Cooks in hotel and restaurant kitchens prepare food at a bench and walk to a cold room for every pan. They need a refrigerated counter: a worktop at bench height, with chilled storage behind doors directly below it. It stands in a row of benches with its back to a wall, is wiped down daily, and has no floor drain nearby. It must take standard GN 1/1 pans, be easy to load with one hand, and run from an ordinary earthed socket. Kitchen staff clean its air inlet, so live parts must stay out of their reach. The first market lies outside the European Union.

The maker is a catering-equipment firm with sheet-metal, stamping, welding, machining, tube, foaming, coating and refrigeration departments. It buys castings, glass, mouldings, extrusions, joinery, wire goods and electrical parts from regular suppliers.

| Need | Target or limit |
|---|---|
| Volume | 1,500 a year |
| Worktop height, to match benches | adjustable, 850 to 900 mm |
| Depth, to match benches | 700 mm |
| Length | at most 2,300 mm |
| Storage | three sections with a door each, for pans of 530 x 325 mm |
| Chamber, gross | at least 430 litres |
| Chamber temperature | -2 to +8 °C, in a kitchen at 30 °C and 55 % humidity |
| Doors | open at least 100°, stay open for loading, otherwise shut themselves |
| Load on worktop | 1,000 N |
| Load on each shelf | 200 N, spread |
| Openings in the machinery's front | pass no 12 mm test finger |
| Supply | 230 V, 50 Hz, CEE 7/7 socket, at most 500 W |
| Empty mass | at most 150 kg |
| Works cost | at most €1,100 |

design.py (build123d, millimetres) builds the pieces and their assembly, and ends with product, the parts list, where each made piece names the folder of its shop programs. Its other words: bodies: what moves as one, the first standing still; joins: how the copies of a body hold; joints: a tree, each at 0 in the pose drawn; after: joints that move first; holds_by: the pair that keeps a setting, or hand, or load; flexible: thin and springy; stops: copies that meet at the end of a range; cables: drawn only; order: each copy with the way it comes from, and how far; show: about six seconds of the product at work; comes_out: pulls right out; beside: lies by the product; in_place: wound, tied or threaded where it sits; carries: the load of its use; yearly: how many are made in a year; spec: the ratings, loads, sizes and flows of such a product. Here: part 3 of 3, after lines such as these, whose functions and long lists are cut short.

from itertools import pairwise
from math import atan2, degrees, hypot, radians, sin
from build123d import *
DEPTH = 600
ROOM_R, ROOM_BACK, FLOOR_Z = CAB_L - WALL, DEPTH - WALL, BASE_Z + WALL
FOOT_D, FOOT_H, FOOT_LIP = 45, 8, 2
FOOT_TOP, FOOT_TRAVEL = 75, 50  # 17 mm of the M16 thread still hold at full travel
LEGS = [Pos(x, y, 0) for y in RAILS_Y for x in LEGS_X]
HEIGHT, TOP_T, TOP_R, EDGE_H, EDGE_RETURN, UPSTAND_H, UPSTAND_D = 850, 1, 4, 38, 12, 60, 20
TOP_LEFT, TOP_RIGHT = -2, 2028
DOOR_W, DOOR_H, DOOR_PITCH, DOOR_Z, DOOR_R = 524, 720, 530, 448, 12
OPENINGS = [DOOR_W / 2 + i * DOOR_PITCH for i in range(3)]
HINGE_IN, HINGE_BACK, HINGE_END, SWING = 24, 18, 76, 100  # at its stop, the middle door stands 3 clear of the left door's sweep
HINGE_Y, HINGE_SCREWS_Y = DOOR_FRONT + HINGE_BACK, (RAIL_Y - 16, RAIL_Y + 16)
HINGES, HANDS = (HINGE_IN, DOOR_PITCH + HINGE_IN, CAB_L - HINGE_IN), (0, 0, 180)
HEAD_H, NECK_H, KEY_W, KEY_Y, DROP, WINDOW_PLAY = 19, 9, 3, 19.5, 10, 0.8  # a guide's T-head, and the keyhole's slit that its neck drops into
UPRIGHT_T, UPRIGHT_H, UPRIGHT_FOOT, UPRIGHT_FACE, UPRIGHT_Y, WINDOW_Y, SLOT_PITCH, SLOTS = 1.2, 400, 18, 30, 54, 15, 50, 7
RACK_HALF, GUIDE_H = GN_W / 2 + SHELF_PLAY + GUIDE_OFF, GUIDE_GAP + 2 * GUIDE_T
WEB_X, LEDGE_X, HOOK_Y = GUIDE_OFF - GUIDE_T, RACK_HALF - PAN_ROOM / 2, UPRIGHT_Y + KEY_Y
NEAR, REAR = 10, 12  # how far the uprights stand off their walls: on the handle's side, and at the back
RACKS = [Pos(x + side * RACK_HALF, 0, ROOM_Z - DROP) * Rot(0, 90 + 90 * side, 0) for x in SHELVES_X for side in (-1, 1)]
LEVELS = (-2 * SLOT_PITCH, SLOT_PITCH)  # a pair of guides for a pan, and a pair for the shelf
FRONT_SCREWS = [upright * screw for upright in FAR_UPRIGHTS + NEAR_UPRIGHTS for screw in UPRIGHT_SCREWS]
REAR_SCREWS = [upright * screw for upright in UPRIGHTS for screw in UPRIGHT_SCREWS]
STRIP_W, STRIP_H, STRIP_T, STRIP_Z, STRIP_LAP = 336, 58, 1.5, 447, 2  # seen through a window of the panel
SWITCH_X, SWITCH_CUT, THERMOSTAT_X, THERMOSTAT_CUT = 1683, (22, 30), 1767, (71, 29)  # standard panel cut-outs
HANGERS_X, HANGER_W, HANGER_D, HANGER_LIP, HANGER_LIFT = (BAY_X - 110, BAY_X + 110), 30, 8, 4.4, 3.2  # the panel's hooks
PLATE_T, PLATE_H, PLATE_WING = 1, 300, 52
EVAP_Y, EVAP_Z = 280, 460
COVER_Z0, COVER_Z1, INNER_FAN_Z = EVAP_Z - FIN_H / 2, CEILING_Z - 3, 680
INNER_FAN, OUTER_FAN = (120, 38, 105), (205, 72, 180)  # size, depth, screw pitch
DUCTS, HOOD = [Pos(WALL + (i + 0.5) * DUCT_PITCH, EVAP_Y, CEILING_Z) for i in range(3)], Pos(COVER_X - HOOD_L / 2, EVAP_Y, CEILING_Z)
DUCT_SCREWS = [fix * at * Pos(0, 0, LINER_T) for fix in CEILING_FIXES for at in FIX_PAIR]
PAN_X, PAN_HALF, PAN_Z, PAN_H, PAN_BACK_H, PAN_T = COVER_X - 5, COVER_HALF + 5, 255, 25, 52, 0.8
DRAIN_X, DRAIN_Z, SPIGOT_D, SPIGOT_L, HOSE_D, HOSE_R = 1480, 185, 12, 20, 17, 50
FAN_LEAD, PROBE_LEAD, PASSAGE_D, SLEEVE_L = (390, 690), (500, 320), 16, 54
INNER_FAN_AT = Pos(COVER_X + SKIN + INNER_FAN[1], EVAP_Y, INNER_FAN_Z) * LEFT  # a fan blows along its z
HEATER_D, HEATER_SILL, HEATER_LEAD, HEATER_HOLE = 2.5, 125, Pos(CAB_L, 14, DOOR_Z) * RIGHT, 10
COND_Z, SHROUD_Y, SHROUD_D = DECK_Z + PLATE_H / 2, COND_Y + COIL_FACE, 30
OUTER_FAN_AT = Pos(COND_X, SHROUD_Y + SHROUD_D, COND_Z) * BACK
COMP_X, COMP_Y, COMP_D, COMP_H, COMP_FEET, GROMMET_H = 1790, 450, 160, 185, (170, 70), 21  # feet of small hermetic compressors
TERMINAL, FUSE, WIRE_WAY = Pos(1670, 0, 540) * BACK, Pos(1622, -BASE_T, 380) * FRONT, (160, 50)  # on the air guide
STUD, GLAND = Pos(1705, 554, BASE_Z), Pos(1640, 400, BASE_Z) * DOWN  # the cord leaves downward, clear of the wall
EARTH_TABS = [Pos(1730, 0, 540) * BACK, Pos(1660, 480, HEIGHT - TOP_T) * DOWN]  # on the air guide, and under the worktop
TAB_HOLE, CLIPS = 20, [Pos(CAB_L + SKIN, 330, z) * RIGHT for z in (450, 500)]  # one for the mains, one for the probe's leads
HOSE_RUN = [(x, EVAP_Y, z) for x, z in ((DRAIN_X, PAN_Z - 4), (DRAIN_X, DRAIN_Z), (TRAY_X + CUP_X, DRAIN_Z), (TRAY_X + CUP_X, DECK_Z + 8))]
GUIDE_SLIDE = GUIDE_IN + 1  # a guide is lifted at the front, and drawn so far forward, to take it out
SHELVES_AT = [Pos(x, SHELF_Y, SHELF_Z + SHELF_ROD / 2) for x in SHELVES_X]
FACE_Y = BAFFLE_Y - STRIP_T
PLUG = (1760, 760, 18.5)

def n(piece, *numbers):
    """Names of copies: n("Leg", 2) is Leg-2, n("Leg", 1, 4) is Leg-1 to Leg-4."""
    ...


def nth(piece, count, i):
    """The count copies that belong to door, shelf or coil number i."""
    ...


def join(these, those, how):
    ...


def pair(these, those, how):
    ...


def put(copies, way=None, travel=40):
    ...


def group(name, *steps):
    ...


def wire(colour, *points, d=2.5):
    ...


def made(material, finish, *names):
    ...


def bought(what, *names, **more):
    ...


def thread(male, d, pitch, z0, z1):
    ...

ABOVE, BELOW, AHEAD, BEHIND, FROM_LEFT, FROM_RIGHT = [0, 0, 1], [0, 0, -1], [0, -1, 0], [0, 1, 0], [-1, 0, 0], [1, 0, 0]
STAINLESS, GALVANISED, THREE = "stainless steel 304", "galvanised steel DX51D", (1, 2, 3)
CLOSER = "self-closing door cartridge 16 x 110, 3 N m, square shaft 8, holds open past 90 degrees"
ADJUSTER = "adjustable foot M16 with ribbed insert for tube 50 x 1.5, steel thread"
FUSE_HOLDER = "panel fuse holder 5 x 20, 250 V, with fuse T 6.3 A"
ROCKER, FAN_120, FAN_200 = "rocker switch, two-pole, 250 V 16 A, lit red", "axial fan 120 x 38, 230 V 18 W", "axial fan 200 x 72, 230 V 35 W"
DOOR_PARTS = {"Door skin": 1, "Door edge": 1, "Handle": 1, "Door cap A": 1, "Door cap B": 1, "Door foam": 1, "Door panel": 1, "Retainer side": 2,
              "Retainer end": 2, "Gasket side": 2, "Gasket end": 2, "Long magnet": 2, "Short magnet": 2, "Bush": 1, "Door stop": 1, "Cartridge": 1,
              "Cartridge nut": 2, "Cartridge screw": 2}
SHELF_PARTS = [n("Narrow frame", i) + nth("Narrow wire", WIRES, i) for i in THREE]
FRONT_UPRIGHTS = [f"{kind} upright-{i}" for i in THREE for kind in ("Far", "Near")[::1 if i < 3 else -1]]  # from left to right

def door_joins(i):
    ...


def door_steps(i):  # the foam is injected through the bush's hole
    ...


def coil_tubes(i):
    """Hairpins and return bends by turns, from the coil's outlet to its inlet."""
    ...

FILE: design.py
def coil_joins(i):  # crimp: a mandrel expands each leg into the collars and plates
    return join(coil_tubes(i)[::2], n("Fin pack", i) + n("Header plate", i) + n("End plate", i), "crimp")


def coil_steps(i, open_end):
    shut_end = [-v for v in open_end]
    return [put(n("Fin pack", i)), put(n("Header plate", i), open_end), put(n("End plate", i), shut_end),
            put(coil_tubes(i)[::2], shut_end, PLATE_H), put(coil_tubes(i)[1::2], open_end, 60)]

def guide_step(i):
    """Its front is lifted, it is drawn out of the rear window, and its head comes out of the keyhole."""
    rear = RACKS[(i - 1) // 2].position + (0, ROOM_BACK - REAR + UPRIGHT_T, LEVELS[(i - 1) % 2] - GUIDE_H / 2)
    slope = DROP / (rear.Y - HOOK_Y)
    return {"put": n("Guide", i), "turn": {"at": list(rear), "axis": FROM_LEFT, "angle": degrees(slope)},
            "path": [[0, -GUIDE_SLIDE, slope * GUIDE_SLIDE], [80 if (i - 1) % 4 < 2 else -80, 0, 0], [0, -DEPTH, 0]]}


def by_door(copies, at, off, doors=OPENINGS):
    """In through the nearest door, sideways to `off` from its place, and home."""
    return {"put": copies, "path": [off, [min((x - at.position.X for x in doors), key=abs), 0, 0], [0, -DEPTH, 0]]}


def clipped(lane, clip=CLIPS[0]):
    """A core's way forward through a clip on the partition."""
    return [tuple(clip.position + (10 + 3 * (lane % 3), y, 3 * (lane // 3) - 3)) for y in (40, 10, -10, -40)]


def to_controls(pin):
    return [(pin[0] - 20, 110, STRIP_Z + 15), (pin[0], 40, pin[2]), pin]


def through_wall(place, inward=True):
    return [(x, *place) for x in (1612, 1595, 1560, 1528, 1515)[::1 if inward else -1]]


SWITCH_PINS = [(SWITCH_X + x, FACE_Y + 24, STRIP_Z + z) for z in (9, -9) for x in (-5, 5)]  # live and neutral in, live and neutral out
LIVE, NEUTRAL, RELAY, *SENSOR = [(THERMOSTAT_X + x, FACE_Y + 60, STRIP_Z) for x in (-28, -18, -8, 18, 28)]
POLES = [tuple((TERMINAL * Pos(x, 0, 18)).position) for x in (-6, 6)]
FUSE_IN, FUSE_OUT = tuple(FUSE.position + (0, 32, 0)), tuple(FUSE.position + (-5, 22, 0))
EARTH, FRONT_EARTH, TOP_EARTH = tuple(STUD.position + (0, 0, 8)), *[tuple((tab * Pos(0, 0, 10)).position) for tab in EARTH_TABS]
CORD = [PLUG, (1700, 760, 18.5), *[tuple(GLAND.position + (0, y, z)) for y, z in ((240, -92), (60, -90), (0, -35), (0, 0), (0, 10))]]
HEATER_ENDS = [tuple(HEATER_LEAD.position + (16, 0, side * HEATER_D / 2)) for side in (1, -1)]
CORES = ("brown", "blue", "green")
MOTOR = [(COMP_X - 120, COMP_Y + y, 220) for y in (-5, 5, 15)]  # the terminals of the compressor and of each fan, in the order of CORES
OUTER_PINS = [tuple((OUTER_FAN_AT * Pos(x, 0, OUTER_FAN[1])).position) for x in (-8, 0, 8)]
INNER_PINS = [tuple(INNER_FAN_AT.position + (x, INNER_FAN[0] / 2, 0)) for x in (-18, -12, -6)]

product = {
    "name": "Three-door refrigerated counter",
    "yearly": 1500,
    "pieces": {
        **made(STAINLESS, "stainless steel", "Left side", "Liner", "Liner end", "Coil wall", "Mullion", "Leg", "Leg cap", "Worktop", "Worktop back",
               "Bay side", "Vent panel", "Baffle", "Door skin", "Door edge", "Door cap A", "Door cap B", "Door panel", "Door stop",
               "Upper hinge", "Lower hinge", "Hinge pin", "Upright", "Near upright", "Far upright", "Guide", "Header plate", "End plate",
               "Coil cover", "Hood", "Duct", "Drip pan", "Pan end", "Spigot"),
        **made("stainless steel 430", "stainless steel", "Front frame"),
        **made(GALVANISED, "zinc steel", "Base rail", "Shell", "Partition", "Backing strip", "Back cover", "Panel bracket", "Unit base", "Shroud",
               "Air guide", "Cleat"),
        **made("mild steel S235", "zinc steel", "Tapped plate"),
        **made("mild steel S235", "light grey paint", "Narrow frame", "Narrow wire"),
        **made("foam", "#e6d9a8 plastic", "Cabinet foam", "Mullion foam", "Door foam"),
        **made("PVC", "dark grey plastic", "Breaker side", "Breaker end", "Retainer side", "Retainer end"),
        **made("PVC", "black plastic", "Handle"),
        **made("ABS", "black plastic", "Control strip"),
        **made("TPE", "dark grey plastic", "Gasket side", "Gasket end"),
        **made("PA6", "black plastic", "Bush"),
        **made("PP", "black plastic", "Water tray"),
        **made("rubber EPDM", "black rubber", "Wall sleeve", "Probe sleeve"),
        **made("plywood", "plywood", "Board"),
        **made("aluminium 1050-H14", "aluminium", "Fin pack"),
        **made("copper", "copper", "Hairpin", "Return bend", "Tail", "Liquid pipe", "Suction pipe"),
        "Capillary": {"folder": "capillary", "material": "copper", "finish": "copper", "flexible": True},  # annealed, and fed through the wall by hand
        **made("copper", "black paint", "Discharge pipe"),  # epoxy, against the water in the tray; its ends stay bare for brazing
        **made("brass C360", "brass", "Reducer"),
        **bought("TAPPING 4.2x9.5", "Side screw", "Upright screw", "Coil screw", "Cover screw", "Pan screw", "Probe screw",
                 "Shroud screw", "Condenser fan screw", "Terminal screw", "Duct screw", "Clip screw", finish="stainless steel"),
        **bought("TAPPING 4.2x13", "Top screw", "Bracket screw", "Tray screw", finish="stainless steel"),
        # hinge screws, cartridge screws, leg bolts and mount bolts are set with thread lock
        **bought("ISO7380 M6x12", "Upper screw", finish="stainless steel"),
        **bought("ISO7380 M6x16", "Lower screw", finish="stainless steel"),
        **bought("ISO7045 M4x45", "Inner fan screw", finish="stainless steel"),
        **bought("ISO7045 M4x12", "Base screw", finish="stainless steel"),
        **bought("ISO10511 M4", "Inner fan nut", "Base nut", finish="stainless steel"),
        **bought("ISO7380 M8x12", "Panel screw", finish="blackened steel"),
        **bought("ISO4762 M5x10", "Cartridge screw", finish="stainless steel"),
        **bought("ISO7045 M4x8", "Back screw", "Brace screw", finish="stainless steel"),
        **bought("ISO4017 M10x20", "Leg bolt"),
        **bought("ISO4017 M6x30", "Mount bolt"),
        **bought("large washer ISO 7093 M6", "Mount washer", material="steel DC01", finish="zinc steel", grams=3),
        **bought("CLINCH M6", "Hinge nut", "Mount nut"),
        **bought("STUD M4x12", "Earth stud"),
        **bought("ISO4032 M4", "Earth nut"),
        **bought("GLAND M16", "Gland"),
        **bought("gland lock nut M16 x 1.5", "Gland nut", material="PA6", finish="grey plastic", grams=2, threads=thread(False, 16, 1.5, 0, 5)),
        **bought("weld nut DIN 929 M10", "Leg nut", material="mild steel S235", finish="steel", grams=10, threads=thread(False, 10, 1.5, 0, 8)),
        **bought("weld nut DIN 929 M8", "Panel nut", material="mild steel S235", finish="steel", grams=5, threads=thread(False, 8, 1.25, 0, 6.5)),
        **bought("weld nut DIN 929 M5", "Cartridge nut", material=STAINLESS, finish="stainless steel", grams=2, threads=thread(False, 5, 0.8, 0, 4)),
        **bought("round-base weld nut M4", "Back nut", "Brace nut", material=STAINLESS, finish="stainless steel", grams=2,
                 threads=thread(False, 4, 0.7, 0, 5)),
        **bought("toothed lock washer DIN 6798 M4", "Earth washer", material="spring steel", finish="zinc steel", grams=0.2),
        **bought(ADJUSTER, "Foot insert", material="PA6-GF30", finish="grey plastic", grams=40, threads=thread(False, 16, 2, 0, 28)),
        **bought(ADJUSTER, "Foot", material=STAINLESS, finish="stainless steel", grams=200, threads=thread(True, 16, 2, FOOT_H, FOOT_TOP)),
        **bought(CLOSER, "Cartridge", material=STAINLESS, finish="stainless steel", grams=90),
        **bought(CLOSER, "Cartridge shaft", material=STAINLESS, finish="stainless steel", grams=40),
        **bought("flexible ferrite magnet strip 9 x 2.6, cut to 679", "Long magnet", material="rubber", finish="black rubber", grams=55),
        **bought("flexible ferrite magnet strip 9 x 2.6, cut to 483", "Short magnet", material="rubber", finish="black rubber", grams=40),
        **bought(ROCKER, "Switch", "Rocker", material="PA6", finish="#f0504a plastic", grams=8),
        **bought("digital refrigeration thermostat 71 x 29, 230 V, relay 16 A, lit display", "Thermostat", material="ABS V0",
                 finish="#303030 plastic", grams=140),
        **bought("NTC temperature probe 6 x 30 with clip", "Probe", material="PA6", finish="black plastic", grams=10),
        **bought(FAN_120, "Inner fan", material="aluminium A380", finish="black paint", grams=400),
        **bought(FAN_120, "Inner rotor", material="PBT-GF30", finish="black plastic", grams=120),
        **bought(FAN_200, "Condenser fan", material="aluminium A380", finish="black paint", grams=1100),
        **bought(FAN_200, "Condenser rotor", material="PBT-GF30", finish="black plastic", grams=400),
        **bought("hermetic compressor R134a, 230 V 280 W, with starting relay and thermal cut-out", "Compressor", material="steel DC01",
                 finish="black paint", grams=9500),
        **bought("compressor mounting grommet 30 x 21 with steel sleeve", "Grommet", material="rubber NR", finish="black rubber", grams=15),
        **bought("spun copper filter drier 19 x 110", "Drier", material="copper", finish="copper", grams=45),
        **bought("refrigeration access valve 1/4 SAE with cap, on copper tube 6", "Charging valve", material="copper", finish="copper", grams=20),
        **bought("P-clip 19, band 12", "Drier clip", material=STAINLESS, finish="stainless steel", grams=8),
        **bought("slit foam pipe insulation 10 x 9", "Lagging", material="foam", finish="black rubber", grams=25),
        **bought("anti-condensation heating cable 2.5, 7 m, 230 V 20 W", "Frame heater", material="silicone", finish="white plastic", grams=70),
        **bought("cable grommet 5 for a hole of 10", "Heater grommet", material="rubber EPDM", finish="black rubber", grams=1),
        **bought(FUSE_HOLDER, "Fuse holder", material="PA6 V0", finish="black plastic", grams=8, threads=thread(True, 12, 1, -12, 0)),
        **bought("fuse holder's nut M12 x 1", "Fuse nut", material="PA6", finish="black plastic", grams=1, threads=thread(False, 12, 1, 0, 4)),
        **bought("weld-on earth tab 6.3", "Earth tab", material=STAINLESS, finish="stainless steel", grams=1),
        **bought("self-adhesive cable clip 20", "Cable clip", material="PA6", finish="white plastic", grams=3),
        **bought("drain hose 11 x 17", "Drain hose", material="silicone", finish="grey plastic", grams=35),
        **bought("covered terminal block, 2 poles, 250 V 16 A", "Terminal block", material="PA6 V0", finish="white plastic", grams=20),
        **bought("mains plug CEE 7/7, 230 V 16 A", "Plug", material="PVC", finish="black plastic", grams=50),
    },
    "bodies": {
        "cabinet": [],
        **{f"door {i}": [copy for piece, count in DOOR_PARTS.items() for copy in nth(piece, count, i)] for i in THREE},
        **{f"shelf {i}": SHELF_PARTS[i - 1] for i in THREE},
        **{f"foot {i}": n("Foot", i) for i in (1, 2, 3, 4)},
        "rocker": ["Rocker-1"], "inner rotor": ["Inner rotor-1"], "condenser rotor": ["Condenser rotor-1"],
    },
    "joins": [
        # spot welds
        *join(["Shell-1"], ["Base rail-1", "Base rail-2", "Left side-1", "Partition-1"], "weld"),
        *join(["Front frame-1"], ["Left side-1", "Partition-1", "Shell-1"], "weld"),
        *pair(n("Cleat", 1, 4), 2 * ["Front frame-1"] + 2 * ["Shell-1"], "weld"),
        ["Baffle-1", "Air guide-1", "weld"], *pair(["Air guide-1", "Worktop-1"], n("Earth tab", 1, 2), "weld"),
        # projection welds
        *pair(n("Leg nut", 1, 4), 2 * ["Base rail-1"] + 2 * ["Base rail-2"], "weld"),
        *pair(n("Panel nut", 1, 2), ["Unit base-1", "Panel bracket-1"], "weld"),
        *pair(n("Back nut", 1, 6), 3 * ["Partition-1"] + 3 * ["Bay side-1"], "weld"),
        *pair(n("Brace nut", 1, 8), 4 * ["Partition-1"] + 4 * ["Bay side-1"], "weld"),
        *[weld for frame, *wires in SHELF_PARTS for weld in join([frame], wires, "weld")],
        # TIG welds
        *join(["Liner-1"], ["Liner end-1", "Coil wall-1", *n("Mullion", 1, 2)], "weld"),
        *pair(n("Leg cap", 1, 4), n("Leg", 1, 4), "weld"), *pair(n("Hinge pin", 1, 3), n("Upper hinge", 1, 3), "weld"),
        ["Worktop back-1", "Worktop-1", "weld"], *join(["Spigot-1", *n("Pan end", 1, 2)], ["Drip pan-1"], "weld"),
        # the foam bonds to every skin
        *join(["Cabinet foam-1"], ["Shell-1", "Left side-1", "Partition-1", "Front frame-1", "Liner-1", "Liner end-1", "Coil wall-1"], "glue"),
        *pair(n("Mullion foam", 1, 2), n("Mullion", 1, 2), "glue"), *join(n("Mullion foam", 1, 2), ["Front frame-1"], "glue"),
        # taped in place until the foam holds them
        *join(n("Tapped plate", 1, 3), ["Shell-1"], "glue"), ["Frame heater-1", "Front frame-1", "glue"],
        *pair(n("Backing strip", 1, 14), 6 * ["Liner-1"] + ["Liner end-1"] + 7 * ["Liner-1"], "glue"),
        # bedded in sealant or adhesive
        *join(n("Breaker side", 1, 6) + n("Breaker end", 1, 6), ["Front frame-1"], "glue"), *join(n("Breaker end", 1, 6), ["Liner-1"], "glue"),
        *pair(n("Breaker side", 1, 6), ["Liner end-1", *2 * ["Mullion-1"], *2 * ["Mullion-2"], "Coil wall-1"], "glue"),
        ["Board-1", "Worktop-1", "glue"], ["Control strip-1", "Baffle-1", "glue"], *join(n("Cable clip", 1, 2), ["Partition-1"], "glue"),
        *join(["Wall sleeve-1", "Probe sleeve-1", "Lagging-1"], ["Cabinet foam-1"], "glue"), ["Lagging-1", "Suction pipe-1", "glue"],
        # clinched
        *join(n("Hinge nut", 1, 6), ["Base rail-1"], "press"), *join(n("Mount nut", 1, 4) + ["Earth stud-1"], ["Unit base-1"], "press"),
        # pushed on, clipped in, hooked in
        ["Drain hose-1", "Spigot-1", "press"], *pair(n("Foot insert", 1, 4), n("Leg", 1, 4), "press"),
        *join(["Switch-1", "Thermostat-1"], ["Baffle-1"], "snap"), ["Drier clip-1", "Drier-1", "clamp"],
        *[rest for i, front in enumerate(FRONT_UPRIGHTS, 1) for rest in join(nth("Guide", 2, i), [front, *n("Upright", i)], "rests")],
        *[one for i in THREE for one in door_joins(i)], *coil_joins(1), *coil_joins(2),
        ["Charging valve-1", "Compressor-1", "solder"], ["Capillary-1", "Suction pipe-1", "solder"],
        *[[a, b, "solder"] for a, b in pairwise(["Compressor-1", "Discharge pipe-1", *coil_tubes(2)[::-1], "Liquid pipe-1", "Drier-1", "Capillary-1",
                                                 "Reducer-1", *coil_tubes(1)[::-1], "Tail-1", "Suction pipe-1", "Compressor-1"])],
    ],
    "joints": [
        *[{"name": f"door {i}", "type": "hinge", "on": "cabinet", "moves": f"door {i}", "at": [x, HINGE_Y, DOOR_Z], "axis": ABOVE if hand else BELOW,
           "range": [0, SWING], "holds_by": n("Cartridge", i) + n("Cartridge shaft", i)} for i, x, hand in zip(THREE, HINGES, HANDS)],
        *[{"name": f"shelf {i}", "type": "slide", "on": "cabinet", "moves": f"shelf {i}", "at": list(at.position), "axis": AHEAD, "range": [0, ROOM_BACK],
           "comes_out": True, "after": {f"door {i}": SWING}} for i, at in zip(THREE, SHELVES_AT)],
        *[{"name": f"foot {i}", "type": "screw", "on": "cabinet", "moves": f"foot {i}", "at": list(at.position), "axis": BELOW, "pitch": 2,
           "range": [0, 180 * FOOT_TRAVEL], "comes_out": True} for i, at in enumerate(LEGS, 1)],
        {"name": "switch", "type": "hinge", "on": "cabinet", "moves": "rocker", "at": [SWITCH_X, FACE_Y, STRIP_Z], "axis": FROM_RIGHT, "range": [0, 16],
         "holds_by": ["Switch-1", "Rocker-1"]},
        {"name": "inner fan", "type": "hinge", "on": "cabinet", "moves": "inner rotor", "at": list(INNER_FAN_AT.position), "axis": FROM_LEFT},
        {"name": "condenser fan", "type": "hinge", "on": "cabinet", "moves": "condenser rotor", "at": list(OUTER_FAN_AT.position), "axis": BEHIND},
    ],
    "stops": [{"joint": f"door {i}", "at": SWING, "between": [f"Door stop-{i}", f"Lower hinge-{i}"]} for i in THREE],

    "cables": [  # the cores end in ring lugs and blade receptacles
        # cord; live through the fuse, neutral to the terminal block, earth to its stud
        wire("black", *CORD, d=8), wire("brown", *CORD, (1615, 400, 330), *clipped(0), (1606, 120, 400), (FUSE_IN[0], 55, FUSE_IN[2]), FUSE_IN),
        wire("brown", FUSE_OUT, (1606, 24, 390), (1606, 45, 480), (POLES[0][0] - 10, 45, 535), POLES[0]),
        wire("blue", *CORD, (1619, 400, 330), *clipped(1), (1630, 120, 520), (POLES[1][0], 55, 540), POLES[1]),
        wire("green", *CORD, (1645, 430, 155), (1660, 510, 155), EARTH),
        # switch, then thermostat and frame heater
        *[wire(colour, pole, (pole[0], 40, 520), (pin[0], 30, pin[2] + 5), (pin[0], 0, pin[2]), pin) for colour, pole, pin in zip(CORES, POLES, SWITCH_PINS)],
        *[wire(CORES[i], pin, (pin[0], 18 + 8 * i, pin[2]), (end[0], 22 + 8 * i, end[2]), end)
          for i, pin, end in zip((0, 1), SWITCH_PINS[2:], (LIVE, NEUTRAL))],
        *[wire(colour, end, (1620, 20, end[2]), (1660, 80, end[2]), *to_controls(pin)[1:]) for colour, end, pin in zip(CORES, HEATER_ENDS, (LIVE, NEUTRAL))],
        # compressor and condenser fan, on the thermostat's relay
        *[wire(CORES[i], MOTOR[i], (1640, MOTOR[i][1], 235), *clipped(3 + i), *to_controls(pin)) for i, pin in enumerate((RELAY, NEUTRAL))],
        wire("green", EARTH, (1660, 500, 170), (1650, 470, 210), MOTOR[2]),
        *[wire(colour, start, (1650, start[1] - 10, 225), (1650, 400, 235), (1700, 225, COND_Z), (end[0], 200, COND_Z), end)
          for colour, start, end in zip(CORES, MOTOR, OUTER_PINS)],
        # inner fan, always on; its earth also earths the cover and the liner
        wire("black", *through_wall(FAN_LEAD), d=8),
        *[wire(CORES[i], INNER_PINS[i], (INNER_PINS[i][0], 370, INNER_FAN_Z), *through_wall(FAN_LEAD, False), (1625, 395, 560), *clipped(6 + i),
               *to_controls(pin)) for i, pin in enumerate((LIVE, NEUTRAL))],
        wire("green", EARTH, (1640, 510, 250), (1635, 385, 500), (1635, 388, 650), *through_wall(FAN_LEAD), (INNER_PINS[2][0], 370, INNER_FAN_Z),
             INNER_PINS[2]),
        # probe
        wire("black", *through_wall(PROBE_LEAD), d=5),
        *[wire("black", (ROOM_R - 3, PROBE_LEAD[0] - 1 + 2 * i, PAN_Z + 15), *through_wall(PROBE_LEAD, False), (1625, 470, 450),
               *clipped(3 + i, CLIPS[1]), *to_controls(pin)) for i, pin in enumerate(SENSOR)],
        # earths of the bay's front and the worktop
        wire("green", EARTH, (1645, 515, 240), (1620, 470, 340), *clipped(2), (1660, 140, 530), (FRONT_EARTH[0], 50, FRONT_EARTH[2]), FRONT_EARTH),
        wire("green", EARTH, (1660, 530, 260), (*TOP_EARTH[:2], 600), (*TOP_EARTH[:2], 780), TOP_EARTH),
    ],
    "order": [
        # body
        put(n("Base rail", 1, 2)), put(n("Leg nut", 1, 4), ABOVE), put(n("Hinge nut", 1, 6), ABOVE), put(["Shell-1"], ABOVE),
        {"put": n("Tapped plate", 1, 3), "path": [[0, 0, -40], [0, -200, 0]]},
        put(n("Cleat", 3, 4), BEHIND), put(["Left side-1"], FROM_LEFT),
        group("partition", put(["Partition-1"]), put(n("Back nut", 1, 3), AHEAD), put(n("Brace nut", 1, 4), BEHIND)),
        put(["@partition"], FROM_RIGHT),
        group("liner", put(["Liner-1"]), put(["Liner end-1"], FROM_LEFT), put(["Coil wall-1"], FROM_RIGHT), put(n("Mullion", 1, 2), AHEAD, 60),
              put(n("Backing strip", 1, 6), BEHIND), put(n("Backing strip", 7), FROM_LEFT), put(n("Backing strip", 8, 14), ABOVE)),
        put(["@liner"], AHEAD, DEPTH), group("frame", put(["Front frame-1"]), put(n("Cleat", 1, 2), AHEAD)), put(["@frame"], AHEAD),
        put(["Heater grommet-1"], FROM_RIGHT), {"put": ["Frame heater-1"], "in_place": "threaded"},  # through the gap between frame and liner
        {"put": ["Cabinet foam-1"], "in_place": "poured"}, {"put": n("Mullion foam", 1, 2), "in_place": "poured"},
        *[step for i in (1, 2, 3, 4) for step in (group(f"leg {i}", put(n("Leg", i)), put(n("Leg cap", i), ABOVE)), put([f"@leg {i}"], BELOW))],

        put(n("Leg bolt", 1, 4), BELOW, 100), *[put(n("Foot insert", i) + n("Foot", i), BELOW, 80) for i in (1, 2, 3, 4)],
        # cold side
        put(["Wall sleeve-1", "Probe sleeve-1"], FROM_RIGHT, 60), put(n("Cable clip", 1, 2), FROM_RIGHT),
        group("evaporator", *coil_steps(1, BEHIND), put(["Tail-1", "Reducer-1"], BEHIND)),
        {"put": ["@evaporator"], "path": [[-250, 0, 0], [0, -DEPTH, 0]]}, put(n("Coil screw", 1, 4), FROM_LEFT, 100),
        group("pan", put(["Drip pan-1"]), put(["Pan end-1"], AHEAD), put(["Pan end-2"], BEHIND), put(["Spigot-1"], BELOW)),
        {"put": ["@pan"], "path": [[-150, 0, 0], [0, -DEPTH, 0]]},
        put(n("Pan screw", 1, 2), FROM_LEFT, 100), put(["Probe-1"], FROM_LEFT, 100), put(["Probe screw-1"], FROM_LEFT, 100),
        # condensing unit
        group("condenser", *coil_steps(2, FROM_RIGHT), put(["Shroud-1"], BEHIND, 100), put(n("Coil screw", 5, 8), AHEAD, 100)),
        group("compressor", put(["Compressor-1"]), put(n("Grommet", 1, 4), BELOW)),
        group("unit", put(["Unit base-1"]), put(["Panel nut-1"], BEHIND), put(n("Mount nut", 1, 4) + ["Earth stud-1"], BELOW), put(["Earth washer-1"], ABOVE),
              put(["Earth nut-1"], ABOVE), put(["@condenser"], ABOVE), put(n("Shroud screw", 1, 2), ABOVE),
              put(["Condenser fan-1", "Condenser rotor-1"], BEHIND), put(n("Condenser fan screw", 1, 4), BEHIND),
              put(["Water tray-1"], ABOVE), put(n("Tray screw", 1, 2), BELOW),
              put(["@compressor"], ABOVE), put(n("Mount washer", 1, 4), ABOVE, 250), put(n("Mount bolt", 1, 4), ABOVE, 250),
              {"put": ["Discharge pipe-1"], "path": [[12, 0, 0], [0, 0, 32], [300, 0, 0]]},
              {"put": ["Liquid pipe-1"], "path": [[12, 0, 0], [0, 0, 20], [200, 0, 0]]}, put(["Drier clip-1"], ABOVE), put(["Drier-1"], BEHIND, 120),
              put(["Clip screw-1"], ABOVE), put(["Gland-1"], BELOW), put(["Gland nut-1"], ABOVE)),
        put(["@unit"], FROM_RIGHT, 450), put(n("Base screw", 1, 4), ABOVE), put(n("Base nut", 1, 4), BELOW),
        put(["Suction pipe-1"], FROM_RIGHT, 400), put(["Charging valve-1"], FROM_RIGHT, 150), {"put": ["Capillary-1"], "in_place": "threaded"},
        {"put": ["Lagging-1"], "in_place": "opened"}, {"put": ["Drain hose-1"], "in_place": "threaded"},  # after brazing and the leak test
        # air ducts, racks and shelves
        group("cover", put(["Coil cover-1"]), put(["Inner fan-1", "Inner rotor-1"], FROM_RIGHT, 100), put(n("Inner fan screw", 1, 4), FROM_LEFT, 60),
              put(n("Inner fan nut", 1, 4), FROM_RIGHT)),
        {"put": ["@cover"], "path": [[-150, 0, 0], [0, -DEPTH, 0]]}, put(n("Cover screw", 1, 4), FROM_LEFT, 100),
        {"put": ["Hood-1"], "path": [[-20, 0, -20], [0, -DEPTH, 0]]},
        *[by_door(n("Duct", i), at, [0, 0, -60], OPENINGS[:2]) for i, at in enumerate(DUCTS, 1)],
        *[by_door(n("Duct screw", i), at, [0, 0, -200]) for i, at in enumerate(DUCT_SCREWS, 1)],
        put(n("Breaker side", 1, 6), AHEAD), put(n("Breaker end", 1, 6), AHEAD),
        *[{"put": [front, *n("Upright", i)], "path": [[0, -0.5, 0], [80 if i % 2 else -80, 0, 0], [0, -DEPTH, 0]]}
          for i, front in enumerate(FRONT_UPRIGHTS, 1)],
        *[put(n("Upright screw", i), [round(v) for v in at.z_axis.direction]) for i, at in enumerate(FRONT_SCREWS, 1)],
        *[by_door(n("Upright screw", i), at, [0, -40, 0]) for i, at in enumerate(REAR_SCREWS, len(FRONT_SCREWS) + 1)],
        *[guide_step(i) for i in range(1, 13)],
        *[step for i, (frame, *wires) in enumerate(SHELF_PARTS, 1)
          for step in (group(f"shelf {i}", put([frame]), put(wires, ABOVE)), put([f"@shelf {i}"], AHEAD, DEPTH))],
        # bay, worktop, doors and vent panel
        group("side", put(["Bay side-1"]), put(n("Back nut", 4, 6), AHEAD), put(n("Brace nut", 5, 8), BEHIND)),
        put(["@side"], FROM_RIGHT), put(n("Side screw", 1, 3), FROM_RIGHT),
        group("controls", put(["Air guide-1"]), put(["Baffle-1"], AHEAD), put(["Earth tab-1"], BEHIND), put(["Terminal block-1"], BEHIND),
              put(n("Terminal screw", 1, 2), BEHIND), put(["Fuse holder-1"], AHEAD), put(["Fuse nut-1"], BEHIND),
              put(["Control strip-1"], AHEAD), put(["Switch-1", "Rocker-1"], AHEAD), put(["Thermostat-1"], AHEAD, 70)),
        put(["@controls"], AHEAD, 120), put(n("Brace screw", 1, 8), AHEAD),
        *[step for i in THREE for step in (group(f"hinge {i}", put(n("Upper hinge", i)), put(n("Hinge pin", i), ABOVE, 60)), put([f"@hinge {i}"], ABOVE, 60))],
        put(n("Upper screw", 1, 6), ABOVE),
        group("bracket", put(["Panel bracket-1"]), put(["Panel nut-2"], BEHIND)),
        group("worktop", put(["Worktop-1"]), put(["Worktop back-1"], BEHIND), put(["Earth tab-2"], BELOW), put(["Board-1"], BELOW),
              put(["@bracket"], BELOW, 60), put(n("Bracket screw", 1, 2), BELOW)),
        put(["@worktop"], ABOVE, 80), put(n("Top screw", 1, 8), BELOW),
        {"put": ["Back cover-1"], "path": [[0, 12, 0], [0, 0, -30], [0, 100, 0]]}, put(n("Back screw", 1, 6), BEHIND), put(["Plug-1"], BEHIND),
        *[step for i in THREE for step in door_steps(i)],
        {"put": ["Vent panel-1"], "path": [[0, 0, HANGER_LIFT], [0, -120, 0]]}, put(n("Panel screw", 1, 2), AHEAD),
    ],
    "show": [
        {"move": {"switch": 16}, "seconds": 0.4}, {"light": True, "seconds": 0.3},
        {"move": {"door 1": SWING, "door 2": SWING, "door 3": SWING, "inner fan": 720, "condenser fan": 720}, "seconds": 1.6},
        {"move": {"shelf 2": 250, "inner fan": 1440, "condenser fan": 1440}, "seconds": 1.2},
        {"move": {"shelf 2": 0, "inner fan": 2160, "condenser fan": 2160}, "seconds": 1.2},
        {"move": {"door 1": 0, "door 2": 0, "door 3": 0, "inner fan": 2880, "condenser fan": 2880}, "seconds": 1.6},
    ],
    "beside": ["Plug-1"],
    "carries": [{"on": ["Worktop-1"], "newtons": 1000}, *[{"on": wires, "newtons": 200} for _, *wires in SHELF_PARTS]],
    "spec": {"size": [TOP_RIGHT - TOP_LEFT, None, HEIGHT + UPSTAND_H], "volts": 230, "watts": 350,
             "loads": [{"in": "Hairpin-12", "bar": 18}], "hot": {"Frame heater-1": 45, "Heater grommet-1": 45},  # 3 W a metre
             "flows": [{"of": "water", "bar": 0, "in": [DRAIN_X, EVAP_Y, PAN_Z], "out": list(Vector(HOSE_RUN[-1]) + (0, 0, 2)), "bore": 8}]},
}
